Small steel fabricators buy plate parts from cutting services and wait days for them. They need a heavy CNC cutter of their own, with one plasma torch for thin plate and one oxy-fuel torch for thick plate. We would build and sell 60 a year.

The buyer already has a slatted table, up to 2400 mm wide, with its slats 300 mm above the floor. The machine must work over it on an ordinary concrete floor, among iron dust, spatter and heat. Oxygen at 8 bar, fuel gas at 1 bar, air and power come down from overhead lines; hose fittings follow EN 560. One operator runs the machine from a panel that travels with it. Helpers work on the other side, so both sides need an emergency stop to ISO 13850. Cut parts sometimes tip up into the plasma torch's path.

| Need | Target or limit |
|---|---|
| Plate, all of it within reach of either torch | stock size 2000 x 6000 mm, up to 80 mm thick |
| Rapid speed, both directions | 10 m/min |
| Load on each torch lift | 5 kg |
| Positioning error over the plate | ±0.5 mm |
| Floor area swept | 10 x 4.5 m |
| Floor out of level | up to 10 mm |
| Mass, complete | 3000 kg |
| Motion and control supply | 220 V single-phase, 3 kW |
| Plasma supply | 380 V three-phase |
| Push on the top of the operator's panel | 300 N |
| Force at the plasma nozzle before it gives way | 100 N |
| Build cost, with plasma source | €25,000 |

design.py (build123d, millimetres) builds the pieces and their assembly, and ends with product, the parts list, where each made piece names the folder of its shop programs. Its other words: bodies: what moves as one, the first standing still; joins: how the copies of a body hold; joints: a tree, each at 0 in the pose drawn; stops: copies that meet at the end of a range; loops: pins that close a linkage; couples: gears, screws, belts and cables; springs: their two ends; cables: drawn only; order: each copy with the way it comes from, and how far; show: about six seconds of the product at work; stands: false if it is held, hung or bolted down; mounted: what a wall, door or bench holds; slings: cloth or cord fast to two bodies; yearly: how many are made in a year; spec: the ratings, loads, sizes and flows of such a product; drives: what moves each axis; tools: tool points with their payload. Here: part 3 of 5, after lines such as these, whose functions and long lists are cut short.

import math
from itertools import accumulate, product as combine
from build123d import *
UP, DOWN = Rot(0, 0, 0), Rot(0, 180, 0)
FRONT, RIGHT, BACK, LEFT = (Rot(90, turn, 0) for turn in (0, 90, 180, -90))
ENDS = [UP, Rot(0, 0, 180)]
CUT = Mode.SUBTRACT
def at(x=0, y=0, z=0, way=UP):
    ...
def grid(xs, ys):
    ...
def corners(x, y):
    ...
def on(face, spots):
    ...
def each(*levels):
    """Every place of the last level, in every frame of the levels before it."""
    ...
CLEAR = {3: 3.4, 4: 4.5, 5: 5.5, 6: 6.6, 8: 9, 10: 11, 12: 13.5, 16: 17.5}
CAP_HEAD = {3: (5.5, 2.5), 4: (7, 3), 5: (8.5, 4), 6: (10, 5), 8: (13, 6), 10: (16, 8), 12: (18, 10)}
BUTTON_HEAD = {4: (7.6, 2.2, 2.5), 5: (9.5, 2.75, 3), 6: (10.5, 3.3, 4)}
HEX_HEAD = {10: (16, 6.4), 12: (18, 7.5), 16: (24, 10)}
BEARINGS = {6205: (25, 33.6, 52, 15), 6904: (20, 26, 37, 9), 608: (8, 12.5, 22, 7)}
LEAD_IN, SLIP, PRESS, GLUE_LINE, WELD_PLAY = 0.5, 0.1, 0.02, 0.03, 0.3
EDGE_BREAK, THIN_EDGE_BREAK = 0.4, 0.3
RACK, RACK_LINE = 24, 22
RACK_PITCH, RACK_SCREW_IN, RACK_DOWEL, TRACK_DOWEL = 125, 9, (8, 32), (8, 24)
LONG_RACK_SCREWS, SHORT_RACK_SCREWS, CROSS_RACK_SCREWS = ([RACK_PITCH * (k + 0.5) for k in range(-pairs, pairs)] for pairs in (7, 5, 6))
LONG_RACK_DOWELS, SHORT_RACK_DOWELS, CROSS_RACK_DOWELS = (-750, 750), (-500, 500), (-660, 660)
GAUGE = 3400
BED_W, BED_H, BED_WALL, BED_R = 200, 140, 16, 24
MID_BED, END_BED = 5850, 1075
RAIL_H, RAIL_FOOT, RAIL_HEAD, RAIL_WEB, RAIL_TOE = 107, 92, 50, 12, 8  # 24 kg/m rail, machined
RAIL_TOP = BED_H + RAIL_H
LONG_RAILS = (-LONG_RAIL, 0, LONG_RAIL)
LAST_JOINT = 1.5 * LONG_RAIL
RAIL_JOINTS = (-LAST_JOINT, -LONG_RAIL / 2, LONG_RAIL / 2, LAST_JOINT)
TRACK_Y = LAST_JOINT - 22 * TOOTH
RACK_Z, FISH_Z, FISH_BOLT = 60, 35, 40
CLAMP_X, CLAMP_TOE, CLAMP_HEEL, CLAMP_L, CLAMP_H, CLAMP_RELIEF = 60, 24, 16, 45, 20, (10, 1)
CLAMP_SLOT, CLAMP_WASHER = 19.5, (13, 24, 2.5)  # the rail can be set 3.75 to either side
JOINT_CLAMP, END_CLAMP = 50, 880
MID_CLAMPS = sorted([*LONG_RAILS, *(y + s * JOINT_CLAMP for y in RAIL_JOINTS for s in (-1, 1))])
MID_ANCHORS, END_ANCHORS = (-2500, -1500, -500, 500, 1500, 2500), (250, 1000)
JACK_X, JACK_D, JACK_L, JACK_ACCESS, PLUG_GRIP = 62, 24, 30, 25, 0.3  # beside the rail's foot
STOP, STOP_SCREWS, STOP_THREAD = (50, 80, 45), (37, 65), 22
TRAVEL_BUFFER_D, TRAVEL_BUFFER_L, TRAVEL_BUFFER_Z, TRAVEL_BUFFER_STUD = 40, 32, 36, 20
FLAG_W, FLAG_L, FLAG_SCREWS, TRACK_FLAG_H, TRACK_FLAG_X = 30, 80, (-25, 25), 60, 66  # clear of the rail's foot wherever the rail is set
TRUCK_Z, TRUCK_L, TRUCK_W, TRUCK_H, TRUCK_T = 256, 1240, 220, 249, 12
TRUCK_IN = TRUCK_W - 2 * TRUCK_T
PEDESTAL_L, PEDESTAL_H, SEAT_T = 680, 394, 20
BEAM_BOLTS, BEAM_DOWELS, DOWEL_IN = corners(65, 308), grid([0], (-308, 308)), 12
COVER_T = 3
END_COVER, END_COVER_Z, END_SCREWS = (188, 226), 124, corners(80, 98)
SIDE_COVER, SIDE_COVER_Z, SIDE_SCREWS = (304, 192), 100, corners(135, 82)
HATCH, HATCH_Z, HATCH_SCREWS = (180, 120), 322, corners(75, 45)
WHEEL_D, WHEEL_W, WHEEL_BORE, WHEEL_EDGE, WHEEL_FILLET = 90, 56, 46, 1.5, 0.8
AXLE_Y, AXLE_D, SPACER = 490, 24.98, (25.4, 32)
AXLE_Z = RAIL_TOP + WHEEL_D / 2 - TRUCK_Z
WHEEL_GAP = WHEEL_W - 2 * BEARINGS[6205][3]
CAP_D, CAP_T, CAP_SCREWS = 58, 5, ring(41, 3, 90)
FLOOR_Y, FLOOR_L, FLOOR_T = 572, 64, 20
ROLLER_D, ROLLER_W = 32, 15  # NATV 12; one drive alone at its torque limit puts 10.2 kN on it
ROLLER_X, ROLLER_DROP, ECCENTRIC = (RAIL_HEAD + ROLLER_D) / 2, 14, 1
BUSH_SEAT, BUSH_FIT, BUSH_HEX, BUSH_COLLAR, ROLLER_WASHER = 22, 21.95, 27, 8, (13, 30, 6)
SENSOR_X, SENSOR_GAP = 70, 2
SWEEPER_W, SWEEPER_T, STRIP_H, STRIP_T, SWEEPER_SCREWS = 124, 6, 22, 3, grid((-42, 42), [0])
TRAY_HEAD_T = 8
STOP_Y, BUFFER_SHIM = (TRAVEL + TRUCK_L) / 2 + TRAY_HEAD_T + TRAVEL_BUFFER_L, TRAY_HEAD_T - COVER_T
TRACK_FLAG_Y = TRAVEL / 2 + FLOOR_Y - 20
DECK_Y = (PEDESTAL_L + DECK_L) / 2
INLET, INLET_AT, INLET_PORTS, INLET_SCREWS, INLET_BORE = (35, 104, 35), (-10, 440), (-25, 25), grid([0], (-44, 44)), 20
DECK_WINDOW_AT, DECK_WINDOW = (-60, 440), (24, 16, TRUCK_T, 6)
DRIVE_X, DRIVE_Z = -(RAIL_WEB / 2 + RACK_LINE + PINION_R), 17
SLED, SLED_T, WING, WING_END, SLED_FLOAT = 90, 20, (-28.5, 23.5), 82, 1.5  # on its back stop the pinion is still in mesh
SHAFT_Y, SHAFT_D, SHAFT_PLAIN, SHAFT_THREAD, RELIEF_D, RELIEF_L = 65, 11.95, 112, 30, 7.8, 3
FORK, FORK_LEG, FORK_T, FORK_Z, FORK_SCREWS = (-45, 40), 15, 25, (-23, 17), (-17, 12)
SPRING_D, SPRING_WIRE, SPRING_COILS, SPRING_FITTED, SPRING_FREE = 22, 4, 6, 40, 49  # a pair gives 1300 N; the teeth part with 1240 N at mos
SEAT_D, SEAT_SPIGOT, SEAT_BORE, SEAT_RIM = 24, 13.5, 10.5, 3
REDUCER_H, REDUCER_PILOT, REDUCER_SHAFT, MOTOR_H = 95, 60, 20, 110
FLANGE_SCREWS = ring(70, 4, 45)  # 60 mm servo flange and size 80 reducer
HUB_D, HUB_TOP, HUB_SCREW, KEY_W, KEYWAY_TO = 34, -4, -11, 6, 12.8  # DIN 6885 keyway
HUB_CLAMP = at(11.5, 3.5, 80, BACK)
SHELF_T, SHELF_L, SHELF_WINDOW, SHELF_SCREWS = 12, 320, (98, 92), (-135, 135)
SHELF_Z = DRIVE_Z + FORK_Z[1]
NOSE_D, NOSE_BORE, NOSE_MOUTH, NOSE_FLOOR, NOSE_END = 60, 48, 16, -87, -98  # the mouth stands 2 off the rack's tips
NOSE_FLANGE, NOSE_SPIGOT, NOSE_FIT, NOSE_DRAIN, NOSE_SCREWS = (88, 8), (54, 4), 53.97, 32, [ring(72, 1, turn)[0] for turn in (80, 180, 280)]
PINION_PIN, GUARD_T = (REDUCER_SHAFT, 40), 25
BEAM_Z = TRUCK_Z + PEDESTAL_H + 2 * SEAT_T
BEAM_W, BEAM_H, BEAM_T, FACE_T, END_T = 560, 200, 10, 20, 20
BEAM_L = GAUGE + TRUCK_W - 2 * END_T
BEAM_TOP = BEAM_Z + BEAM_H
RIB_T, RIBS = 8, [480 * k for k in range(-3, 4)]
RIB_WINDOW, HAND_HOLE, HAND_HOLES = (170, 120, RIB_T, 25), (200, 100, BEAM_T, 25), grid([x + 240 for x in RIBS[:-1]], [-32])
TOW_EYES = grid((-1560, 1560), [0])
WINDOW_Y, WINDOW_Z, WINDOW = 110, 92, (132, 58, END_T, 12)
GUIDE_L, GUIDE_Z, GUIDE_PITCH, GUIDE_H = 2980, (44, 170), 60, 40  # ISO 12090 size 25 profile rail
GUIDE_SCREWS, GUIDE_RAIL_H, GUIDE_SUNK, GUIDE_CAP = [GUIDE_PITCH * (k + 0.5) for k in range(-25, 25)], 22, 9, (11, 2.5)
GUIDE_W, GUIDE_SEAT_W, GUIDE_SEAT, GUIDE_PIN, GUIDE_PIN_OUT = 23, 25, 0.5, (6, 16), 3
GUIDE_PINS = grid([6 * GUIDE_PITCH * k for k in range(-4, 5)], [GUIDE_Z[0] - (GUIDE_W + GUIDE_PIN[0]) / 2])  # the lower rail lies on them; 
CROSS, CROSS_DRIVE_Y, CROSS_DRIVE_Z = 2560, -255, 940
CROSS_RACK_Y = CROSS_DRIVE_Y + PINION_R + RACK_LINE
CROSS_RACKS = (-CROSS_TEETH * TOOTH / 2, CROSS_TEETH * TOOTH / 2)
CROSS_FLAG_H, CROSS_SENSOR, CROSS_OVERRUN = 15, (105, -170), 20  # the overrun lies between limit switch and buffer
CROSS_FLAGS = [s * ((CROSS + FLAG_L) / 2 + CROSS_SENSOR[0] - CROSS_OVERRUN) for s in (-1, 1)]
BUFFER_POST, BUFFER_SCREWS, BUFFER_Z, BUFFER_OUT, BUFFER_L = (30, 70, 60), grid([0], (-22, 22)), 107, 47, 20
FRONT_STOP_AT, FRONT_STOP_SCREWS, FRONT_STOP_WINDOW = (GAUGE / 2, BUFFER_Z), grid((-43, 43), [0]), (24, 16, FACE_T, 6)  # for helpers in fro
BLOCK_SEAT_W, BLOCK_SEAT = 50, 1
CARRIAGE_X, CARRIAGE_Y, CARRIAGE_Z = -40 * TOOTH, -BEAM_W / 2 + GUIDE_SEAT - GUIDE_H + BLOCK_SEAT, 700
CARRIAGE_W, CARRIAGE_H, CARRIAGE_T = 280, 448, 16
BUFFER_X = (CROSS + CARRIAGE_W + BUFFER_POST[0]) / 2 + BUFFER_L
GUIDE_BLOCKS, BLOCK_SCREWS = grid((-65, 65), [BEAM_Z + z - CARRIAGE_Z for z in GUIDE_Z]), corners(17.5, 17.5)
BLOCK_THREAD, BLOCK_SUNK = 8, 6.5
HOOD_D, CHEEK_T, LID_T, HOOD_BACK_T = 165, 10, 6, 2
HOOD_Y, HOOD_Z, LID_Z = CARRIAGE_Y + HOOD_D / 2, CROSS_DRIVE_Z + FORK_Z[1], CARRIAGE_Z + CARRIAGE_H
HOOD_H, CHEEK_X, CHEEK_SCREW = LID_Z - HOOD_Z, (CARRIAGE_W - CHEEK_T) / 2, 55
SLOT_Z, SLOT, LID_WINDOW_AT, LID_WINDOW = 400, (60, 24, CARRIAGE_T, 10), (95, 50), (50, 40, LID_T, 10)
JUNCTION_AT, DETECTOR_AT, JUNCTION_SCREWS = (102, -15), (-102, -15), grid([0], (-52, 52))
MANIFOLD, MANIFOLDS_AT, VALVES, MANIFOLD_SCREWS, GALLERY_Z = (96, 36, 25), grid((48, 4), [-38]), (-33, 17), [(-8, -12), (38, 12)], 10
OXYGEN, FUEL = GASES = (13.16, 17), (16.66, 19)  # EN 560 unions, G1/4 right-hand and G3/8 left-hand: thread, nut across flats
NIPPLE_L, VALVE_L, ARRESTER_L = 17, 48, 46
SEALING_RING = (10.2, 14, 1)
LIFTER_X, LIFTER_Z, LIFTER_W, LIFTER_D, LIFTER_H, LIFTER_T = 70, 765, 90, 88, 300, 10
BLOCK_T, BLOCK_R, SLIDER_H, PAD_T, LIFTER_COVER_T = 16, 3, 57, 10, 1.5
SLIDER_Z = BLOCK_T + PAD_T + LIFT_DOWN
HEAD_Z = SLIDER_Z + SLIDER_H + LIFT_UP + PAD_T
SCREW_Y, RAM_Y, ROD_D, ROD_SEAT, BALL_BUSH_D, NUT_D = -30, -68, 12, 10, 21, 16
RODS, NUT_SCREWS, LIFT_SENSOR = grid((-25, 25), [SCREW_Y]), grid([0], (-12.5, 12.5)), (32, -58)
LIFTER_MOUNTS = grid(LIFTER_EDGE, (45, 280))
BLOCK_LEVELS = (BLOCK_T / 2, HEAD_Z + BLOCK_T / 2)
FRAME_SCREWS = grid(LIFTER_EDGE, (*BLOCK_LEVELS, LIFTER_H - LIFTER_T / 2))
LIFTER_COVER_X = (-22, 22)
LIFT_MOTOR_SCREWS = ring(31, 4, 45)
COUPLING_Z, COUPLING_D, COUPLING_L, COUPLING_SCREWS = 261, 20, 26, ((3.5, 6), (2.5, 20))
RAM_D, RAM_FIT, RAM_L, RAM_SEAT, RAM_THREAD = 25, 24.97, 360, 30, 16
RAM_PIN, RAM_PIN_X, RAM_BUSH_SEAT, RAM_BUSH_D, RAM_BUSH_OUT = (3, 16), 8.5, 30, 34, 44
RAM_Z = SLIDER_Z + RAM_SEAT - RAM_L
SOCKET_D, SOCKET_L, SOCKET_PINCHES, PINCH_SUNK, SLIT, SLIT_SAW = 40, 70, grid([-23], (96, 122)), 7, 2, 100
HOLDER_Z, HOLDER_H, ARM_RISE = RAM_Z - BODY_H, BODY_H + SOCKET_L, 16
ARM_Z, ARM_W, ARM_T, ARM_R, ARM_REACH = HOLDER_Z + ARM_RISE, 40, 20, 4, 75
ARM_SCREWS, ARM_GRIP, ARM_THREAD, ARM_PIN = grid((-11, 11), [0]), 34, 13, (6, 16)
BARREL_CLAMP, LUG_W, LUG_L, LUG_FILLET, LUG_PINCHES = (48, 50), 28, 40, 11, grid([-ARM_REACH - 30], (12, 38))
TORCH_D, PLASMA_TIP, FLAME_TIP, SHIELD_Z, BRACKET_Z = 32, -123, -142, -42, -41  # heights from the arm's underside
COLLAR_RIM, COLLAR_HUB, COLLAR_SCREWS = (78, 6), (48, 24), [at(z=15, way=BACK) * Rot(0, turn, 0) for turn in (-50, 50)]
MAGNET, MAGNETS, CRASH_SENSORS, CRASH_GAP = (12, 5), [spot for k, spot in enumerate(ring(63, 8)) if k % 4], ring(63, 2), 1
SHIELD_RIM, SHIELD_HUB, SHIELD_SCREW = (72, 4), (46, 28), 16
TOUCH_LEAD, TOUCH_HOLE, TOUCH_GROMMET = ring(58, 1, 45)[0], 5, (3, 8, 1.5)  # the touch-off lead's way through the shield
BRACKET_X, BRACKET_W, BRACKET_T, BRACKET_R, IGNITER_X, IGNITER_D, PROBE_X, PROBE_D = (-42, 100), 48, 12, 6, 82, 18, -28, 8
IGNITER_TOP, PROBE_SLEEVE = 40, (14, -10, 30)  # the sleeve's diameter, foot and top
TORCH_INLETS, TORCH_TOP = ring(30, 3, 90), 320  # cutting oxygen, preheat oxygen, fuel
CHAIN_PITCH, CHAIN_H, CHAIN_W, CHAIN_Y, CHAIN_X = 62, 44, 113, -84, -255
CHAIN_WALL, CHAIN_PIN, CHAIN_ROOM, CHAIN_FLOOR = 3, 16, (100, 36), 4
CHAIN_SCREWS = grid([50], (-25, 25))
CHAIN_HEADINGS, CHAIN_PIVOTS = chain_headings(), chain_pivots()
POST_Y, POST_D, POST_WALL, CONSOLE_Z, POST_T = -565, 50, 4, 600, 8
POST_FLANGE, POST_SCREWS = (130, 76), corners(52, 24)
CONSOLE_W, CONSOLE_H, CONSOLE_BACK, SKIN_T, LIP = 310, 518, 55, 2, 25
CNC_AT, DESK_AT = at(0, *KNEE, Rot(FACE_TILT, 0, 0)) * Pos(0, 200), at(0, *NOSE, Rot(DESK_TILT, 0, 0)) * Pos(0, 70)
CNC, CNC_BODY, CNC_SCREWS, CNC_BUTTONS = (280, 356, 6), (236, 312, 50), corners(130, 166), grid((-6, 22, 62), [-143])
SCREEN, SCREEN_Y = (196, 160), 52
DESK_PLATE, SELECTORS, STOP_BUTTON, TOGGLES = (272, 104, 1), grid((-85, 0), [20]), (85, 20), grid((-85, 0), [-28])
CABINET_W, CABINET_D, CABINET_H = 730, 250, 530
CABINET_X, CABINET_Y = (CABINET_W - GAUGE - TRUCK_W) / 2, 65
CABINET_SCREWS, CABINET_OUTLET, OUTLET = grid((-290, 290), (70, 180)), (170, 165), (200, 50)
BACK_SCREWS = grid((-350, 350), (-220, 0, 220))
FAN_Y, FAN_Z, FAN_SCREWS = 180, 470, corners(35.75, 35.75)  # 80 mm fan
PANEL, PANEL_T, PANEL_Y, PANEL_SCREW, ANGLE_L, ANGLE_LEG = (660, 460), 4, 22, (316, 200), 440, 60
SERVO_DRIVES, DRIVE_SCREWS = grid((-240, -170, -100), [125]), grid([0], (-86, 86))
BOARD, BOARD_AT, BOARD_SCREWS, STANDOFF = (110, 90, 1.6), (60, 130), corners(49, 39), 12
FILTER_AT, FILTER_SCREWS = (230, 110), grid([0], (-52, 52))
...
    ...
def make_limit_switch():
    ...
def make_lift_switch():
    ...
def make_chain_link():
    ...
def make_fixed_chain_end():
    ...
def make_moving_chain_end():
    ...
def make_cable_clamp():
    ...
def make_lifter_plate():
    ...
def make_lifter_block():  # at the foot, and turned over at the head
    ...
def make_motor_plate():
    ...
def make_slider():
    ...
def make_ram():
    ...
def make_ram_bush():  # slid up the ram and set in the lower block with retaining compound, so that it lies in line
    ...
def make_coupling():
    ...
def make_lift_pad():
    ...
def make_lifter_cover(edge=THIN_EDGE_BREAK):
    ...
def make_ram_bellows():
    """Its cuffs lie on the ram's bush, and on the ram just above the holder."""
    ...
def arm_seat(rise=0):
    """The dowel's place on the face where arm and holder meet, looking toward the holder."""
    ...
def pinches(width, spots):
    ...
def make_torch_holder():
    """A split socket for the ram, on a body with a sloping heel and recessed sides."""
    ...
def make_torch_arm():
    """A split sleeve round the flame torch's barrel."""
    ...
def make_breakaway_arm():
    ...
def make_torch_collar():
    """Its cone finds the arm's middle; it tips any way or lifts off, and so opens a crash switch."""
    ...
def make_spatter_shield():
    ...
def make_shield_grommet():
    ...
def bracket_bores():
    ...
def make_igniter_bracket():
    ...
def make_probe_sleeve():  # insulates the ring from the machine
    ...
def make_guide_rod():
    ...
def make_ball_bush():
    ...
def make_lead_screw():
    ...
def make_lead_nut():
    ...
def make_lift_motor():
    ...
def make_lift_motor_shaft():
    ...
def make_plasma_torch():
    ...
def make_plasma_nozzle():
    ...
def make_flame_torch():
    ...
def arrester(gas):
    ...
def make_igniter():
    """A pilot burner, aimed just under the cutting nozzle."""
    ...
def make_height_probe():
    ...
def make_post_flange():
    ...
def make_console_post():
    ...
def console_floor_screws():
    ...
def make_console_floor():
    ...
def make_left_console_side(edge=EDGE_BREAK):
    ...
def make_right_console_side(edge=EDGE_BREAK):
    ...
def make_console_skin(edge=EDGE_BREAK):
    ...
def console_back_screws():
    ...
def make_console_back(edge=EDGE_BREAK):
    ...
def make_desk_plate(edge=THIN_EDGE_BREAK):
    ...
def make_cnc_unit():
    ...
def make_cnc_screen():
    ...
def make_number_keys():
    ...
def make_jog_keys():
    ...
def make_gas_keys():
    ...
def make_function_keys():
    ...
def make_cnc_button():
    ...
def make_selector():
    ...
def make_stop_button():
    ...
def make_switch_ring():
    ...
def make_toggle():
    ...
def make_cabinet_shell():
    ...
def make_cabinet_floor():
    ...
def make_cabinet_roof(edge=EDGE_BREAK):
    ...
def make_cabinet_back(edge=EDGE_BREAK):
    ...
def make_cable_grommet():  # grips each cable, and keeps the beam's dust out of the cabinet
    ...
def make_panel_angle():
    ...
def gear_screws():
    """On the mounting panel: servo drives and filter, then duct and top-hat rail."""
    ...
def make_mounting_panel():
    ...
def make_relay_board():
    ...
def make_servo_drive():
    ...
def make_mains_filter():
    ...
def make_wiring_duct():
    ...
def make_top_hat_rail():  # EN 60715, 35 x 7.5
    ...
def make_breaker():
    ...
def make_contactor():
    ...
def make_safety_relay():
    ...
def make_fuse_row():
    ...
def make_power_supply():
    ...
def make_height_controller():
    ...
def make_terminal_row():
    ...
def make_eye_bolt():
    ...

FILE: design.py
def make_cable_tray(edge=EDGE_BREAK):
    (left, right), (low, high) = TRAY_X, TRAY_Z
    with BuildPart() as part:
        folded(at(y=TRAY_L, way=FRONT), [(left, high), (left, low), (right, low), (right, high)], TRAY_T, TRAY_L)
        break_edges([*part.faces().group_by(Axis.Z)[-1], *part.faces().group_by(Axis.Y)[-1]], edge)
        hole(on(at(*CUTOFF_AT, low + TRAY_T), CUTOFF_SCREWS), CLEAR[4], TRAY_T)
    return part.part


def make_tray_rib():
    return plate(TRAY_RIB[0], TRAY_L, TRAY_RIB[1])


def make_bumper_plate():  # closes the tray's rear end
    return plate(TRAY_X[1] - TRAY_X[0], TRAY_Z[1] - TRAY_Z[0], BUMPER_PLATE_T, BUMPER_SCREWS, r=2 * TRAY_T)


def make_safety_bumper():
    with BuildPart() as part:
        pad(UP, *BUMPER, 20)
        hole(on(DOWN, BUMPER_SCREWS), 6, 14)
    return part.part


def make_mains_stand(edge=EDGE_BREAK):
    side = STAND_L / 2
    with BuildPart() as part:
        folded(at(-STAND_W / 2, way=RIGHT), [(side, 0), (side, STAND_H), (-side, STAND_H), (-side, 0)], TRAY_T, STAND_W)
        break_edges(part.faces().filter_by(Plane.YZ), edge)
        hole(on(at(z=STAND_H), MAINS_SCREWS), CLEAR[4], TRAY_T)
    return part.part


def make_mains_box():
    with BuildPart() as part:
        pad(UP, 170, 200, 110, 8)
        pad(UP, 160, 236, 3, 5)
        boss(at(0, 100, 58, BACK), 76, 70)  # IEC 60309 inlets, 63 A and 16 A
        boss(at(-85, -30, 58, LEFT), 48, 45)
        boss(at(-85, 60, 35, LEFT), 30, 15)  # socket for the work lead to the table
        boss(at(-85, 60, 85, LEFT), 12, 25)  # air coupling
        for diameter, x, y in GLANDS.values():
            hexagon(at(x, y, 110), diameter + 10, 20)
        turned([(0, 0), (12, 0), (12, 15), (20, 15), (20, 24), (0, 28)], at(-40, 40, 110))  # stop button
        pad(at(35, 40, 110), 14, 56, 24, 4)  # isolator
        hole(on(DOWN, MAINS_SCREWS), CLEAR[4], 3)
    return part.part


def make_source_contactor():
    with BuildPart() as part:
        pad(UP, 140, 180, 130, 8)
        pad(UP, 130, 216, 3, 5)
        for diameter, x, y in CUTOFF_GLANDS.values():
            hexagon(at(x, y, 130), diameter + 10, 20)
        hole(on(DOWN, CUTOFF_SCREWS), CLEAR[4], 3)
    return part.part


# Standard parts
def shank(size, length, top=0):
    return [(size / 2, top), (size / 2, 0.1 * size - length), (0.4 * size, -length), (0, -length)]


def cap_screw(size, length):
    head, key = CAP_HEAD[size]
    with BuildPart() as part:
        turned([(0, size), (0.45 * head, size), (head / 2, 0.9 * size), (head / 2, 0), *shank(size, length)])
        hexagon(at(z=0.45 * size), key, size, CUT)
    return part.part


def button_screw(size, length):
    head, height, key = BUTTON_HEAD[size]
    with BuildPart() as part:
        turned([(0, height), (0.25 * head, height), (0.45 * head, 0.4 * height), (head / 2, 0), *shank(size, length)])
        hexagon(at(z=0.4 * height), key, height, CUT)
    return part.part


def sunk_screw(size, length):
    with BuildPart() as part:
        turned([(0, 0), (1.12 * size, 0), *shank(size, length, -0.62 * size)])
        hexagon(DOWN, size - 2, 0.44 * size, CUT)
    return part.part


def set_screw(size, length):
    with BuildPart() as part:
        turned([(0, 0), *shank(size, length)])
        hexagon(DOWN, size / 2, 2, CUT)
    return part.part


def hex_bolt(size, length):
    with BuildPart() as part:
        turned([(0, 0), *shank(size, length)])
        hexagon(UP, *HEX_HEAD[size])
    return part.part


def nut(size, across, height, collar=0):
    with BuildPart() as part:
        hexagon(UP, across, height)
        boss(UP, across - 2, height + collar)
        Hole(size / 2)
    return part.part


def tube(inside, outside, length):
    with BuildPart() as part:
        boss(UP, outside, length)
        if inside:
            Hole(inside / 2)
    return part.part


def edging(width, length, depth, r):
    """Rubber strip that lines a cable window."""
    with BuildPart() as part:
        pad(DOWN, width, length, depth, r)
        window(UP, width - 4, length - 4, depth, r - 2)
    return part.part


def clinch_nut():
    with BuildPart() as part:
        turned([(2.5, -0.9), (3.2, -0.9), (3.2, 0), (4.35, 0), (4.35, 2), (2.5, 2)])
    return part.part


def inner_ring(number):
    bore, race, _, width = BEARINGS[number]
    return tube(bore, race, width)


def outer_ring(number, edge=0):
    _, race, outside, width = BEARINGS[number]
    with BuildPart() as part:
        sleeve(0, outside, 0, width, edge) if edge else boss(UP, outside, width)
        Hole(race / 2 + 0.05)
    return part.part


def roller_ring():
    with BuildPart() as part:
        sleeve(BUSH_SEAT + SLIP, ROLLER_D, LEAD_IN, ROLLER_W - LEAD_IN)
    return part.part


# Frames of the sub-assemblies
TRACKS = each(at(y=TRACK_Y), ENDS, at(-GAUGE / 2))
JACKS = each(TRACKS, on(UP, grid((-JACK_X, JACK_X), [*MID_ANCHORS, *(s * (MID_BED / 2 + y) for s, y in grid((1, -1), END_ANCHORS))])))
STOP_FACES = each(TRACKS, ENDS, at(0, STOP_Y, RAIL_TOP + TRAVEL_BUFFER_Z, FRONT))
TRUCKS = NEAR, FAR = each(ENDS, at(-GAUGE / 2, 0, TRUCK_Z))
TRUCK_ENDS = each(TRUCKS, ENDS)
END_FACES = each(TRUCK_ENDS, at(0, TRUCK_L / 2, END_COVER_Z, BACK))
SIDE_FACES = each(TRUCKS, at(-TRUCK_W / 2, 0, SIDE_COVER_Z, LEFT))
HATCH_FACES = each(TRUCK_ENDS, at(0, PEDESTAL_L / 2, HATCH_Z, BACK))
AXLES = each(TRUCKS, [at(0, y, AXLE_Z, RIGHT) for y in (-AXLE_Y, AXLE_Y)])
AXLE_ENDS = each(AXLES, [UP, DOWN])
FLOORS = each(TRUCKS, [at(y=-FLOOR_Y), at(y=FLOOR_Y)])
ROLLERS = each(FLOORS[:2], [at(-ROLLER_X, ECCENTRIC), at(ROLLER_X)])  # the eccentric is on the outer side, where a spanner reaches it
SWEEPERS = each(TRUCK_ENDS, at(0, FLOOR_Y + FLOOR_L / 2, FLOOR_T / 2, BACK))
GAS_INLET = NEAR * at(*INLET_AT, TRUCK_H)
BEAM, TOP, FACE = at(z=BEAM_Z), at(z=BEAM_TOP), at(0, -BEAM_W / 2, BEAM_Z, FRONT)
GUIDES = on(FACE * at(z=-GUIDE_SEAT), grid([0], GUIDE_Z))
GUIDE_HOLES = each(GUIDES, on(at(z=GUIDE_RAIL_H), grid(GUIDE_SCREWS, [0])))
BUFFERS = each(FACE * Pos(0, BUFFER_Z), ENDS, at(-BUFFER_X))
FRONT_STOP = FACE * at(*FRONT_STOP_AT)
CARRIAGE = at(CARRIAGE_X, CARRIAGE_Y, CARRIAGE_Z, FRONT)
HOOD, LID = at(CARRIAGE_X, HOOD_Y, HOOD_Z), at(CARRIAGE_X, HOOD_Y, LID_Z + LID_T)
HOOD_BACK = HOOD * at(0, HOOD_D / 2, HOOD_H / 2, BACK)
JUNCTION, DETECTOR = on(HOOD * at(z=SHELF_T), [JUNCTION_AT, DETECTOR_AT])
LEAD_TIE = LID * at(-52, -195, 85, Rot(125, 0, 0))
MANIFOLDS = each(on(LID, MANIFOLDS_AT), Rot(0, 0, 90))
RIB_EDGES = each(BEAM, [at(x + RIB_T / 2, y, BEAM_H / 2, RIGHT) for x, y in grid(RIBS, (-WINDOW_Y, WINDOW_Y))])
SEALED = at(z=SEALING_RING[2])
# For each gas: two valves on its manifold and the shut-off valve at the inlet; a nipple on the manifold and one for the site's hose
GAS_VALVES = [each([*(manifold * at(x, 0, MANIFOLD[2], way) for x in VALVES), GAS_INLET * port], SEALED) for manifold, way, port in zip(MANIFOLDS, ENDS[::-1], inlet_ports()[1])]
NIPPLES = [each([manifold * at(MANIFOLD[0] / 2, 0, GALLERY_Z, RIGHT), GAS_INLET * port], SEALED) for manifold, port in zip(MANIFOLDS, inlet_ports()[0])]
DRIVES = each(TRUCKS, at(DRIVE_X, 0, DRIVE_Z)) + [at(CARRIAGE_X, CROSS_DRIVE_Y, CROSS_DRIVE_Z, Rot(0, 0, 90))]
FORKS = each(DRIVES, [at(y=-SHAFT_Y), at(y=SHAFT_Y)])
SHAFTS = each(FORKS, at(z=-SLED_T / 2, way=RIGHT))
LIFTERS = [at(CARRIAGE_X + x, CARRIAGE_Y - CARRIAGE_T, LIFTER_Z) for x in (-LIFTER_X, LIFTER_X)]
LIFTER_BLOCKS = each(LIFTERS, [at(z=BLOCK_T), at(z=HEAD_Z, way=DOWN)])
SPINDLES = each(LIFTERS, at(y=SCREW_Y))
HOLDERS, ARMS = (each(LIFTERS, at(0, RAM_Y, z)) for z in (HOLDER_Z, ARM_Z))
PLASMA, FLAME = each(LIFTERS, at(0, RAM_Y - ARM_REACH, ARM_Z))
COLLAR, IGNITER = PLASMA * at(z=ARM_T), FLAME * at(IGNITER_X, 0, BRACKET_Z)
CRASH_SWITCHES = on(COLLAR * at(z=-CRASH_GAP, way=DOWN), CRASH_SENSORS)
ARRESTERS = on(FLAME * at(z=FLAME_TIP + TORCH_TOP), TORCH_INLETS)
BURNER_UNIONS = [each(ARRESTERS[:2], at(z=ARRESTER_L)), [ARRESTERS[2] * at(z=ARRESTER_L), IGNITER * at(z=IGNITER_TOP)]]
HOSE_ENDS = [[*each(valves, at(z=VALVE_L)), nipples[0] * at(z=NIPPLE_L), *unions, nipples[1] * at(z=NIPPLE_L)]
             for valves, nipples, unions in zip(GAS_VALVES, NIPPLES, BURNER_UNIONS)]
CHAIN_ENDS = [at(*CHAIN_PIVOTS[0]), at(CHAIN_PIVOTS[-1].X, CHAIN_Y, LID_Z + LID_T + CHAIN_H / 2)]
LINKS = [at(*pivot, Rot(0, -heading, 0)) for pivot, heading in zip(CHAIN_PIVOTS, CHAIN_HEADINGS)]
POST, CONSOLE = NEAR * at(0, POST_Y, TRUCK_H), at(-GAUGE / 2, POST_Y, CONSOLE_Z)
CONSOLE_REAR, KEYBOARD, DESK = CONSOLE * at(0, CONSOLE_BACK, CONSOLE_H / 2, BACK), CONSOLE * CNC_AT * at(z=CNC[2]), CONSOLE * DESK_AT
CABINET = TOP * at(CABINET_X, CABINET_Y)
CABINET_REAR, VENT = CABINET * at(0, CABINET_D, CABINET_H / 2, BACK), CABINET * at(-CABINET_W / 2, FAN_Y, FAN_Z, LEFT)
ANGLES = CABINET * at(0, PANEL_Y, CABINET_H / 2, BACK)
GEAR = ANGLES * at(z=PANEL_T)
EARTH_STUDS, ENTRY = [GEAR * at(*EARTH_AT, -PANEL_T), CABINET_REAR * at(*EARTH_AT, SKIN_T, DOWN)], CABINET * at(*CABINET_OUTLET, SKIN_T)
DIN = {name: GEAR * at(x, DIN_Y) for name, x in DIN_PLACES.items()}
SOURCE_BASE, COOLER_BASE = TOP * at(*SOURCE_AT), TOP * at(*COOLER_AT)
TRAY = at(GAUGE / 2, TRUCK_L / 2 + TRAY_HEAD_T, TRUCK_Z)
BUMPER_BASE = TRAY * at(sum(TRAY_X) / 2, TRAY_L, sum(TRAY_Z) / 2, BACK)
STAND, CUTOFF = on(TRAY * at(z=TRAY_Z[0] + TRAY_T), [MAINS_AT, CUTOFF_AT])
MAINS = STAND * at(z=STAND_H)
BOX_SCREWS = on(MAINS, MAINS_SCREWS) + on(CUTOFF, CUTOFF_SCREWS)
LIMITS = each(FLOORS, at(SENSOR_X, 0, BED_H + TRACK_FLAG_H + SENSOR_GAP - TRUCK_Z))
LIMITS += [at(CARRIAGE_X + s * CROSS_SENSOR[0], CROSS_SENSOR[1], BEAM_TOP + CROSS_FLAG_H + SENSOR_GAP) for s in (-1, 1)]
LIMIT_NUTS = each(FLOORS, at(SENSOR_X, way=DOWN)) + [at(limit.position.X, limit.position.Y, HOOD_Z + SHELF_T) for limit in LIMITS[4:]]
CLAMPS = each(TRACKS, [at(0, y, BED_H) for y in (-LAST_JOINT - END_CLAMP, *MID_CLAMPS, LAST_JOINT + END_CLAMP)], ENDS, at(CLAMP_X))
TRACK_RACKS, BEAM_RACK = each(TRACKS, at(-RAIL_WEB / 2, 0, BED_H + RACK_Z)), at(0, CROSS_RACK_Y, BEAM_TOP + RACK / 2, Rot(0, 0, 90))
FISHPLATES = each(TRACKS, [at(RAIL_WEB / 2, y, BED_H + FISH_Z, RIGHT) for y in RAIL_JOINTS])
RACK_SCREWS = [at(y=middle + y, way=RIGHT) for middle, _, _, screws in track_racks() for y in screws]
TRACK_DOWELS = [at(y=middle + y, way=RIGHT) for middle, _, dowels, _ in track_racks() for y in dowels]
CONSOLE_NUTS = on(CONSOLE_REAR, console_back_screws()) + on(CONSOLE * DOWN, console_floor_screws()) + on(CONSOLE * CNC_AT, CNC_SCREWS)
CABINET_NUTS = on(CABINET_REAR, BACK_SCREWS) + on(ANGLES, corners(*PANEL_SCREW))


def copies(piece, *levels):
    return [place * piece for place in each(*levels)]


if __name__ == "__main__":
    assembly = Compound(children=[
        *copies(make_middle_bed(), TRACKS),  # Middle bed
        *copies(make_end_bed(), TRACKS, ENDS, at(y=MID_BED / 2)),  # End bed
        *copies(make_splice_strap(), TRACKS, [at(y=-MID_BED / 2), at(y=MID_BED / 2)], ENDS, at(BED_W / 2, 0, BED_H / 2, RIGHT)),  # Splice strap
        *copies(make_levelling_screw(), JACKS),  # Levelling screw
        *copies(make_bed_plug(), JACKS, at(z=BED_H)),  # Bed plug
        *copies(make_long_rail(), TRACKS, [at(0, y, BED_H) for y in LONG_RAILS]),  # Long rail
        *copies(make_short_rail(), TRACKS, ENDS, at(0, LAST_JOINT, BED_H)),  # Short rail
        *copies(make_fishplate(), FISHPLATES),  # Fishplate
        *copies(hex_bolt(10, 25), FISHPLATES, [at(x, 0, -RAIL_WEB, DOWN) for x in (-FISH_BOLT, FISH_BOLT)]),  # Fish bolt
        *copies(make_rail_clamp(), CLAMPS),  # Rail clamp
        *copies(tube(*CLAMP_WASHER), CLAMPS, at(z=CLAMP_H)),  # Clamp washer
        *copies(hex_bolt(12, 40), CLAMPS, at(z=CLAMP_H + CLAMP_WASHER[2])),  # Clamp bolt
        *copies(make_track_rack(), TRACK_RACKS),  # Track rack
        *copies(cap_screw(6, 25), TRACK_RACKS, RACK_SCREWS, at(z=RAIL_WEB)),  # Rack screw
        *copies(tube(0, *TRACK_DOWEL), TRACK_RACKS, TRACK_DOWELS, at(z=RAIL_WEB, way=DOWN)),  # Track dowel
        *copies(make_end_stop(), TRACKS, ENDS, at(0, STOP_Y, RAIL_TOP)),  # End stop
        *copies(hex_bolt(12, 65), TRACKS, ENDS, [at(0, STOP_Y + y, RAIL_TOP + STOP[2]) for y in STOP_SCREWS]),  # Stop bolt
        *copies(make_buffer_shim(), STOP_FACES[:3]),  # Buffer shim
        *copies(make_travel_buffer(), each(STOP_FACES[:3], at(z=BUFFER_SHIM)) + STOP_FACES[3:]),  # Travel buffer
        *copies(make_track_flag(), TRACKS, [at(TRACK_FLAG_X, s * TRACK_FLAG_Y, BED_H) for s in (-1, 1)]),  # Track flag
        *copies(sunk_screw(6, 70), TRACKS, [at(TRACK_FLAG_X, s * TRACK_FLAG_Y + y, BED_H + TRACK_FLAG_H) for s, y in grid((-1, 1), FLAG_SCREWS)]),  # Track flag screw

        *copies(make_outer_side(), TRUCKS, at(-TRUCK_IN / 2, way=LEFT)),  # Outer side
        *copies(make_inner_side(), TRUCKS, at(TRUCK_IN / 2, way=RIGHT)),  # Inner side
        *copies(make_truck_end(), TRUCK_ENDS, at(y=TRUCK_L / 2 - TRUCK_T, way=BACK)),  # Truck end
        *copies(make_partition(), TRUCK_ENDS, at(y=PEDESTAL_L / 2 - TRUCK_T, way=BACK)),  # Partition
        NEAR * at(0, -DECK_Y, TRUCK_H - TRUCK_T) * make_console_deck(),  # Console deck-1
        NEAR * at(0, DECK_Y, TRUCK_H - TRUCK_T) * make_inlet_deck(),  # Inlet deck-1
        *copies(make_deck_plate(), FAR, ENDS, at(0, DECK_Y, TRUCK_H - TRUCK_T)),  # Deck plate

        *copies(make_beam_seat(), TRUCKS, at(z=PEDESTAL_H)),  # Beam seat
        *copies(make_drive_shelf(), TRUCKS, at(z=SHELF_Z)),  # Drive shelf
        *copies(button_screw(6, 20), TRUCKS, [at(TRUCK_W / 2, y, SHELF_Z + SHELF_T / 2, RIGHT) for y in SHELF_SCREWS]),  # Shelf screw
        *copies(make_roller_floor(), FLOORS),  # Roller floor
        *copies(make_end_cover(), END_FACES[:3]),  # End cover
        *copies(button_screw(6, 12), END_FACES[:3], on(at(z=COVER_T), END_SCREWS)),  # End cover screw
        *copies(make_side_cover(), SIDE_FACES),  # Side cover
        *copies(button_screw(6, 12), SIDE_FACES, on(at(z=COVER_T), SIDE_SCREWS)),  # Side cover screw
        *copies(make_hatch_cover(), HATCH_FACES),  # Hatch cover
        *copies(button_screw(6, 12), HATCH_FACES, on(at(z=COVER_T), HATCH_SCREWS)),  # Hatch screw
        *copies(make_wheel(), AXLES),  # Wheel
        *copies(make_axle(), AXLES),  # Axle
        *copies(inner_ring(6205), AXLE_ENDS, at(z=WHEEL_GAP / 2)),  # Wheel bearing inner
        *copies(outer_ring(6205, 1), AXLE_ENDS, at(z=WHEEL_GAP / 2)),  # Wheel bearing outer
        *copies(make_bearing_spacer(), AXLES, at(z=-WHEEL_GAP / 2)),  # Bearing spacer
        *copies(make_wheel_spacer(), AXLE_ENDS, at(z=WHEEL_W / 2)),  # Wheel spacer
        *copies(make_axle_cap(), AXLE_ENDS, at(z=TRUCK_W / 2)),  # Axle cap
        *copies(button_screw(5, 16), AXLE_ENDS, on(at(z=TRUCK_W / 2 + CAP_T), CAP_SCREWS)),  # Axle cap screw
        *copies(make_roller_bush(), FLOORS[:2], at(ROLLER_X)),  # Roller bush
        *copies(make_eccentric_bush(), FLOORS[:2], at(-ROLLER_X)),  # Eccentric bush
        *copies(tube(12, BUSH_SEAT, ROLLER_W), ROLLERS, at(z=-ROLLER_DROP, way=DOWN)),  # Side roller inner
        *copies(roller_ring(), ROLLERS, at(z=-ROLLER_DROP, way=DOWN)),  # Side roller outer
        *copies(cap_screw(12, 80), ROLLERS, at(z=-ROLLER_DROP - ROLLER_W, way=DOWN)),  # Roller bolt
        *copies(tube(*ROLLER_WASHER), ROLLERS, at(z=FLOOR_T)),  # Roller washer
        *copies(nut(12, 18, 10.8, 3.6), ROLLERS, at(z=FLOOR_T + ROLLER_WASHER[2])),  # Roller nut
        *copies(make_sweeper(), SWEEPERS),  # Sweeper
        *copies(make_sweeper_strip(), SWEEPERS, at(z=SWEEPER_T)),  # Sweeper strip
        *copies(button_screw(6, 20), SWEEPERS, on(at(z=SWEEPER_T + STRIP_T), SWEEPER_SCREWS)),  # Sweeper screw
        *copies(make_limit_switch(), LIMITS),  # Limit switch
        *copies(nut(12, 18, 6), LIMIT_NUTS),  # Limit switch nut

        *copies(make_sled(), DRIVES),  # Sled
        *copies(make_shaft_fork(), FORKS),  # Shaft fork
        *copies(cap_screw(8, 25), FORKS, [at(x, 0, FORK_Z[1] + SHELF_T) for x in FORK_SCREWS]),  # Fork screw
        *copies(make_fork_bush(), SHAFTS, [at(z=FORK[0]), at(z=FORK[1] - FORK_LEG)]),  # Fork bush
        *copies(make_sled_shaft(), SHAFTS, at(z=FORK[0])),  # Sled shaft
        *copies(set_screw(6, 8), DRIVES, ENDS, at(0, SHAFT_Y + SHAFT_D / 2 + 8, -SLED_T / 2, BACK)),  # Sled set screw
        *copies(make_mesh_spring(), SHAFTS, at(z=FORK[1])),  # Mesh spring
        *copies(make_spring_seat(), SHAFTS, at(z=FORK[1] + SPRING_FITTED, way=DOWN)),  # Spring seat
        *copies(nut(10, 16, 8.4, 3), SHAFTS, at(z=FORK[1] + SPRING_FITTED + SEAT_RIM)),  # Spring nut
        *copies(make_reducer_case(), DRIVES),  # Reducer case
        *copies(make_reducer_output(), DRIVES),  # Reducer output
        *copies(make_reducer_input(), DRIVES),  # Reducer input
        *copies(cap_screw(6, 20), DRIVES, on(at(z=7 - SLED_T, way=DOWN), FLANGE_SCREWS)),  # Reducer screw
        *copies(make_servo_stator(), DRIVES, at(z=REDUCER_H)),  # Servo stator
        *copies(make_servo_rotor(), DRIVES, at(z=REDUCER_H)),  # Servo rotor
        *copies(cap_screw(5, 16), DRIVES, on(at(z=REDUCER_H + 8), FLANGE_SCREWS)),  # Servo screw
        *copies(cap_screw(4, 12), DRIVES, HUB_CLAMP),  # Hub screw
        *copies(make_key(), DRIVES),  # Key
        *copies(make_travel_pinion(), DRIVES[:2], at(z=HUB_TOP)),  # Travel pinion
        DRIVES[2] * at(z=HUB_TOP) * make_cross_pinion(),  # Cross pinion-1
        *copies(set_screw(6, 6), DRIVES, at(-REDUCER_SHAFT / 2 - 6, 0, HUB_TOP + HUB_SCREW, LEFT)),  # Pinion set screw
        *copies(tube(0, *PINION_PIN), DRIVES[:2], at(z=NOSE_FLOOR - BEARINGS[6904][3])),  # Pinion pin
        *copies(make_pinion_nose(), DRIVES[:2]),  # Pinion nose
        *copies(inner_ring(6904), DRIVES[:2], at(z=NOSE_FLOOR, way=DOWN)),  # Nose bearing inner
        *copies(outer_ring(6904, LEAD_IN), DRIVES[:2], at(z=NOSE_FLOOR, way=DOWN)),  # Nose bearing outer
        *copies(cap_screw(6, 20), DRIVES[:2], on(at(z=-SLED_T - NOSE_FLANGE[1]), NOSE_SCREWS), DOWN),  # Nose screw
        DRIVES[2] * at(z=-SLED_T) * make_pinion_guard(),  # Pinion guard-1
        *copies(sunk_screw(6, 35), DRIVES[2], on(at(z=-SLED_T - GUARD_T), NOSE_SCREWS), DOWN),  # Guard screw

        FACE * at(z=-FACE_T) * make_beam_face(),  # Beam face-1
        BEAM * at(0, BEAM_W / 2, BEAM_H / 2, FRONT) * make_beam_back(),  # Beam back-1
        BEAM * make_beam_bottom(),  # Beam bottom-1
        TOP * at(z=-BEAM_T) * make_beam_top(),  # Beam top-1
        *copies(make_beam_rib(), BEAM, [at(x - RIB_T / 2, 0, BEAM_H / 2, RIGHT) for x in RIBS]),  # Beam rib
        *copies(make_beam_end(), BEAM, ENDS, at(BEAM_L / 2, way=RIGHT)),  # Beam end
        *copies(make_beam_foot(), TRUCKS, at(z=PEDESTAL_H + SEAT_T)),  # Beam foot
        *copies(hex_bolt(16, 40), TRUCKS, on(at(z=PEDESTAL_H + 2 * SEAT_T), BEAM_BOLTS)),  # Beam bolt
        *copies(tube(0, 12, DOWEL_IN + SEAT_T), TRUCKS, on(at(z=PEDESTAL_H + SEAT_T - DOWEL_IN), BEAM_DOWELS)),  # Beam dowel
        *copies(tube(0, *GUIDE_PIN), on(FACE * at(z=GUIDE_PIN_OUT), GUIDE_PINS), DOWN),  # Datum pin
        *copies(make_guide_rail(), GUIDES),  # Guide rail
        *copies(cap_screw(6, 25), GUIDE_HOLES, at(z=-GUIDE_SUNK)),  # Guide screw
        *copies(tube(0, *GUIDE_CAP), GUIDE_HOLES, DOWN),  # Guide cap
        BEAM_RACK * make_cross_rack(),  # Cross rack-1
        *copies(cap_screw(6, 25), BEAM_RACK, [at(-RACK_SCREW_IN, y + s, RACK / 2 - 8) for y, s in grid(CROSS_RACKS, CROSS_RACK_SCREWS)]),  # Cross rack screw
        *copies(tube(0, *RACK_DOWEL), BEAM_RACK, [at(-RACK_SCREW_IN, y + s, RACK / 2, DOWN) for y, s in grid(CROSS_RACKS, CROSS_RACK_DOWELS)]),  # Rack dowel
        *copies(make_cross_flag(), on(TOP, grid(CROSS_FLAGS, [CROSS_SENSOR[1]]))),  # Cross flag
        *copies(sunk_screw(6, 25), TOP, [at(x + s, CROSS_SENSOR[1], CROSS_FLAG_H) for x, s in grid(CROSS_FLAGS, FLAG_SCREWS)]),  # Cross flag screw
        *copies(make_buffer_post(), BUFFERS),  # Buffer post
        *copies(cap_screw(8, 70), BUFFERS, on(at(z=BUFFER_POST[2]), BUFFER_SCREWS)),  # Buffer post screw
        *copies(make_cross_buffer(), BUFFERS, at(BUFFER_POST[0] / 2, 0, BUFFER_OUT, RIGHT)),  # Cross buffer
        *copies(edging(*WINDOW), BEAM, ENDS, [at(BEAM_L / 2 + END_T, y, WINDOW_Z, RIGHT) for y in (-WINDOW_Y, WINDOW_Y)]),  # End grommet
        *copies(edging(*TOP_OUTLET), on(TOP, TOP_OUTLETS)),  # Top grommet
        *copies(edging(*RIB_WINDOW), RIB_EDGES),  # Rib grommet
        *copies(make_eye_bolt(), on(BEAM * at(0, BEAM_W / 2, BEAM_H / 2, BACK), TOW_EYES)),  # Tow eye
        FRONT_STOP * edging(*FRONT_STOP_WINDOW),  # Face grommet-1
        FRONT_STOP * make_stop_box(),  # Stop box-1
        FRONT_STOP * at(z=50) * make_stop_head(),  # Stop head-1
        *copies(cap_screw(4, 12), on(FRONT_STOP * at(z=3), FRONT_STOP_SCREWS)),  # Stop box screw

        CARRIAGE * make_carriage_plate(),  # Carriage plate-1
        HOOD * make_carriage_shelf(),  # Carriage shelf-1
        *copies(make_carriage_cheek(), HOOD, [at(x, 0, HOOD_H / 2) for x in (-CHEEK_X, CHEEK_X)]),  # Carriage cheek
        LID * at(z=-LID_T) * make_carriage_lid(),  # Carriage lid-1
        *copies(button_screw(5, 16), on(LID, corners(CHEEK_X, CHEEK_SCREW))),  # Lid screw
        HOOD_BACK * make_carriage_back(),  # Carriage back-1
        *copies(button_screw(5, 12), HOOD_BACK, on(at(z=HOOD_BACK_T), corners(CHEEK_X, CHEEK_SCREW))),  # Carriage back screw
        *copies(make_guide_block(), CARRIAGE, on(at(z=BLOCK_SEAT - GUIDE_H), GUIDE_BLOCKS)),  # Guide block
        *copies(cap_screw(6, 16), on(CARRIAGE, GUIDE_BLOCKS), on(at(z=CARRIAGE_T - BLOCK_SUNK), BLOCK_SCREWS)),  # Guide block screw
        LID * at(*LID_WINDOW_AT) * edging(*LID_WINDOW),  # Lid grommet-1
        CARRIAGE * at(0, SLOT_Z, CARRIAGE_T) * edging(*SLOT),  # Slot grommet-1
        JUNCTION * make_junction_box(),  # Junction box-1
        DETECTOR * make_junction_box(),  # Height detector-1
        *copies(cap_screw(4, 12), [JUNCTION, DETECTOR], on(at(z=3), JUNCTION_SCREWS)),  # Junction screw
        *copies(make_manifold(), MANIFOLDS),  # Manifold
        GAS_INLET * make_gas_inlet(),  # Gas inlet-1
        NEAR * at(*DECK_WINDOW_AT, TRUCK_H) * edging(*DECK_WINDOW),  # Deck grommet-1
        *copies(cap_screw(5, 30), MANIFOLDS, on(at(z=MANIFOLD[2]), MANIFOLD_SCREWS)),  # Gas block screw
        *copies(cap_screw(5, 45), GAS_INLET, on(at(z=INLET[2]), INLET_SCREWS)),  # Inlet screw
        *copies(tube(*SEALING_RING), sum(GAS_VALVES + NIPPLES, []), DOWN),  # Sealing ring
        *copies(gas_valve(OXYGEN), GAS_VALVES[0]),  # Oxygen valve
        *copies(gas_valve(FUEL), GAS_VALVES[1]),  # Fuel valve
        *copies(nipple(OXYGEN), NIPPLES[0]),  # Oxygen nipple
        *copies(nipple(FUEL), NIPPLES[1]),  # Fuel nipple
        *copies(hose_end(OXYGEN), HOSE_ENDS[0]),  # Oxygen union
        *copies(hose_end(FUEL), HOSE_ENDS[1]),  # Fuel union
        CHAIN_ENDS[0] * make_fixed_chain_end(),  # Fixed chain end-1
        CHAIN_ENDS[1] * make_moving_chain_end(),  # Moving chain end-1
        *copies(make_chain_link(), LINKS),  # Chain link
        *copies(make_cable_clamp(), CHAIN_ENDS, at(24)),  # Cable clamp
        *copies(sunk_screw(5, 10), CHAIN_ENDS, on(at(z=CHAIN_FLOOR - CHAIN_H / 2), CHAIN_SCREWS)),  # Chain screw

        *copies(make_lifter_plate(), LIFTERS, FRONT),  # Lifter plate
        *copies(sunk_screw(5, 20), LIFTERS, on(FRONT * at(z=LIFTER_T), LIFTER_MOUNTS)),  # Lifter screw
        *copies(make_lifter_block(), LIFTER_BLOCKS),  # Lifter block
        *copies(make_motor_plate(), LIFTERS, at(z=LIFTER_H)),  # Motor plate
        *copies(sunk_screw(5, 20), LIFTERS, on(BACK, FRAME_SCREWS)),  # Lifter frame screw
        *copies(make_guide_rod(), LIFTERS, on(at(z=BLOCK_T - ROD_SEAT), RODS)),  # Guide rod
        *copies(make_lift_pad(), LIFTER_BLOCKS, on(UP, RODS)),  # Lift pad
        *copies(make_lift_switch(), LIFTER_BLOCKS, at(*LIFT_SENSOR, PAD_T - 2, DOWN)),  # Lift switch
        *copies(nut(8, 13, 4), LIFTER_BLOCKS, at(*LIFT_SENSOR, -BLOCK_T, DOWN)),  # Lift switch nut
        *copies(inner_ring(608), LIFTER_BLOCKS, at(y=SCREW_Y, way=DOWN)),  # Spindle bearing inner
        *copies(outer_ring(608), LIFTER_BLOCKS, at(y=SCREW_Y, way=DOWN)),  # Spindle bearing outer
        *copies(make_lead_screw(), SPINDLES),  # Lead screw
        *copies(make_lead_nut(), SPINDLES, at(z=SLIDER_Z + SLIDER_H)),  # Lead nut
        *copies(cap_screw(4, 12), SPINDLES, on(at(z=SLIDER_Z + SLIDER_H + 5), NUT_SCREWS)),  # Flange screw
        *copies(make_coupling(), SPINDLES, at(z=COUPLING_Z)),  # Coupling
        *copies(set_screw(4, 6), SPINDLES, [at(0, -flat - 6, COUPLING_Z + z, FRONT) for flat, z in COUPLING_SCREWS]),  # Coupling set screw
        *copies(make_lift_motor(), SPINDLES, at(z=LIFTER_H)),  # Lift motor
        *copies(make_lift_motor_shaft(), SPINDLES, at(z=LIFTER_H)),  # Lift motor shaft
        *copies(cap_screw(3, 16), SPINDLES, on(at(z=LIFTER_H - LIFTER_T, way=DOWN), LIFT_MOTOR_SCREWS)),  # Lift motor screw
        *copies(make_slider(), LIFTERS, at(z=SLIDER_Z)),  # Slider
        *copies(make_ball_bush(), LIFTERS, on(at(z=SLIDER_Z), RODS)),  # Ball bush
        *copies(make_ram(), LIFTERS, at(0, RAM_Y, RAM_Z)),  # Ram
        *copies(cap_screw(8, 40), LIFTERS, at(0, RAM_Y, SLIDER_Z + SLIDER_H)),  # Ram screw
        *copies(tube(0, *RAM_PIN), LIFTERS, at(RAM_PIN_X, RAM_Y, RAM_Z + RAM_L - RAM_PIN[1] / 2)),  # Ram pin
        *copies(make_ram_bush(), LIFTERS, at(y=RAM_Y)),  # Ram bush
        LIFTERS[0] * make_lifter_cover(),  # Plasma lifter cover-1
        LIFTERS[1] * make_lifter_cover(),  # Flame lifter cover-1
        *copies(button_screw(4, 10), LIFTERS, on(FRONT * at(z=LIFTER_D + LIFTER_COVER_T), grid(LIFTER_COVER_X, BLOCK_LEVELS))),  # Lifter cover screw
        *copies(make_ram_bellows(), LIFTERS, at(y=RAM_Y)),  # Ram bellows
        *copies(make_torch_holder(), HOLDERS),  # Torch holder
        *copies(tube(0, *ARM_PIN), ARMS, arm_seat(), at(z=-ARM_PIN[1] / 2)),  # Arm dowel
        ARMS[0] * make_breakaway_arm(),  # Breakaway arm-1
        ARMS[1] * make_torch_arm(),  # Torch arm-1
        *copies(cap_screw(6, 45), ARMS, on(arm_seat() * at(z=ARM_GRIP), ARM_SCREWS)),  # Arm screw
        *copies(cap_screw(6, 25), each(HOLDERS, pinches(SOCKET_D - 2 * PINCH_SUNK, SOCKET_PINCHES)) + each(ARMS[1], pinches(LUG_W, LUG_PINCHES))),  # Pinch screw
        *copies(tube(0, *MAGNET), on(COLLAR * DOWN, MAGNETS)),  # Breakaway magnet
        *copies(make_lift_switch(), CRASH_SWITCHES),  # Crash switch
        *copies(nut(8, 13, 4), on(PLASMA * DOWN, CRASH_SENSORS)),  # Crash switch nut
        COLLAR * make_torch_collar(),  # Torch collar-1
        *copies(set_screw(6, 8), COLLAR, COLLAR_SCREWS, at(z=TORCH_D / 2 + 8)),  # Collar set screw
        PLASMA * at(z=PLASMA_TIP) * make_plasma_torch(),  # Plasma torch-1
        PLASMA * at(z=PLASMA_TIP) * make_plasma_nozzle(),  # Plasma nozzle-1
        PLASMA * at(z=SHIELD_Z) * make_spatter_shield(),  # Spatter shield-1
        PLASMA * at(*TOUCH_LEAD, SHIELD_Z) * make_shield_grommet(),  # Shield grommet-1
        PLASMA * at(0, -TORCH_D / 2 - 6, SHIELD_Z + SHIELD_SCREW, FRONT) * set_screw(4, 6),  # Shield set screw-1
        FLAME * at(z=FLAME_TIP) * make_flame_torch(),  # Flame torch-1
        *copies(arrester(OXYGEN), ARRESTERS[:2]),  # Oxygen arrester
        ARRESTERS[2] * arrester(FUEL),  # Fuel arrester-1
        FLAME * at(z=BRACKET_Z) * make_igniter_bracket(),  # Igniter bracket-1
        *copies(set_screw(5, 8), FLAME, [at(x, -d / 2 - 8, BRACKET_Z + BRACKET_T / 2, FRONT) for x, d in bracket_bores()]),  # Bracket set screw
        IGNITER * make_igniter(),  # Igniter-1
        FLAME * at(z=BRACKET_Z) * make_height_probe(),  # Height probe-1
        FLAME * at(PROBE_X, 0, BRACKET_Z) * make_probe_sleeve(),  # Probe sleeve-1

        POST * make_post_flange(),  # Post flange-1
        POST * at(z=POST_T) * make_console_post(),  # Console post-1
        *copies(cap_screw(8, 20), POST, on(at(z=POST_T), POST_SCREWS)),  # Post screw
        CONSOLE * make_console_floor(),  # Console floor-1
        CONSOLE * make_console_skin(),  # Console skin-1
        CONSOLE * make_left_console_side(),  # Left console side-1
        CONSOLE * make_right_console_side(),  # Right console side-1
        CONSOLE_REAR * make_console_back(),  # Console back-1
        *copies(clinch_nut(), CONSOLE_NUTS, at(z=-SKIN_T, way=DOWN)),  # Console nut
        *copies(button_screw(5, 12), CONSOLE_NUTS[:6], at(z=SKIN_T)),  # Console back screw
        *copies(button_screw(5, 16), CONSOLE_NUTS[6:10], at(z=POST_T)),  # Console floor screw
        *copies(button_screw(5, 12), CONSOLE_NUTS[10:], at(z=CNC[2])),  # CNC screw
        CONSOLE * CNC_AT * make_cnc_unit(),  # CNC unit-1
        KEYBOARD * at(0, SCREEN_Y, -3) * make_cnc_screen(),  # CNC screen-1
        KEYBOARD * at(-67, -111) * make_number_keys(),  # Number keys-1
        KEYBOARD * at(8, -95) * make_jog_keys(),  # Jog keys-1
        KEYBOARD * at(76, -102) * make_gas_keys(),  # Gas keys-1
        KEYBOARD * at(0, -50) * make_function_keys(),  # Function keys-1
        KEYBOARD * at(*CNC_BUTTONS[0]) * make_cnc_button(),  # Start key-1
        KEYBOARD * at(*CNC_BUTTONS[1]) * make_cnc_button(),  # Halt key-1
        KEYBOARD * at(*CNC_BUTTONS[2]) * make_cnc_button(),  # Return key-1
        DESK * make_desk_plate(),  # Desk plate-1
        DESK * at(*SELECTORS[0], DESK_PLATE[2]) * make_selector(),  # Selector-1
        DESK * at(*SELECTORS[1], DESK_PLATE[2]) * make_selector(),  # Reset switch-1
        DESK * at(*STOP_BUTTON, DESK_PLATE[2]) * make_stop_button(),  # Stop button-1
        *copies(make_switch_ring(), on(DESK, [*SELECTORS, STOP_BUTTON]), at(z=-SKIN_T, way=DOWN)),  # Switch ring
        *copies(make_toggle(), DESK, on(at(z=-SKIN_T), TOGGLES)),  # Toggle
        *copies(nut(6, 10, 3), DESK, on(at(z=DESK_PLATE[2]), TOGGLES)),  # Toggle nut

        CABINET * make_cabinet_shell(),  # Cabinet shell-1
        CABINET * make_cabinet_floor(),  # Cabinet floor-1
        CABINET * at(z=CABINET_H, way=DOWN) * make_cabinet_roof(),  # Cabinet roof-1
        *copies(cap_screw(8, 20), CABINET, on(at(z=SKIN_T), CABINET_SCREWS)),  # Cabinet screw
        CABINET_REAR * make_cabinet_back(),  # Cabinet back-1
        *copies(make_panel_angle(), ANGLES, ENDS, at(CABINET_W / 2 - SKIN_T)),  # Panel angle
        *copies(clinch_nut(), CABINET_NUTS, at(z=-SKIN_T, way=DOWN)),  # Cabinet nut
        *copies(button_screw(5, 12), CABINET_NUTS[:6], at(z=SKIN_T)),  # Cabinet back screw
        *copies(button_screw(5, 12), CABINET_NUTS[6:], at(z=PANEL_T)),  # Panel screw
        GEAR * make_mounting_panel(),  # Mounting panel-1
        *copies(make_servo_drive(), on(GEAR, SERVO_DRIVES)),  # Servo drive
        GEAR * at(*FILTER_AT) * make_mains_filter(),  # Mains filter-1
        *copies(cap_screw(4, 12), GEAR, gear_screws()[0], at(z=3)),  # Drive screw
        GEAR * at(y=DUCT_Y) * make_wiring_duct(),  # Wiring duct-1
        GEAR * at(y=DIN_Y) * make_top_hat_rail(),  # Top hat rail-1
        *copies(button_screw(4, 6), GEAR, gear_screws()[1], at(z=1)),  # Row screw
        DIN["breaker"] * make_breaker(),  # Breaker-1
        *copies(make_contactor(), [DIN["contactor"], DIN["backup"]]),  # Contactor
        DIN["safety"] * make_safety_relay(),  # Safety relay-1
        DIN["fuses"] * make_fuse_row(),  # Fuse row-1
        DIN["supply"] * make_power_supply(),  # Power supply-1
        DIN["arc"] * make_height_controller(),  # Arc height controller-1
        DIN["flame"] * make_height_controller(),  # Flame height controller-1
        DIN["terminals"] * make_terminal_row(),  # Terminal row-1
        *copies(tube(3, 4.2, STANDOFF), GEAR, on(at(*BOARD_AT, -PANEL_T), BOARD_SCREWS)),  # Standoff
        GEAR * at(*BOARD_AT, STANDOFF - PANEL_T) * make_relay_board(),  # Relay board-1
        *copies(cap_screw(3, 8), GEAR, on(at(*BOARD_AT, STANDOFF - PANEL_T + BOARD[2]), BOARD_SCREWS)),  # Board screw

        *copies(tube(0, 6, 16), EARTH_STUDS),  # Earth stud
        *copies(nut(6, 10, 5.2), [EARTH_STUDS[0] * at(z=PANEL_T), EARTH_STUDS[1] * at(z=SKIN_T)]),  # Earth nut
        CABINET * at(*FRAME_EARTH, SKIN_T) * cap_screw(6, 16),  # Earth screw-1
        ENTRY * make_cable_grommet(),  # Cable grommet-1
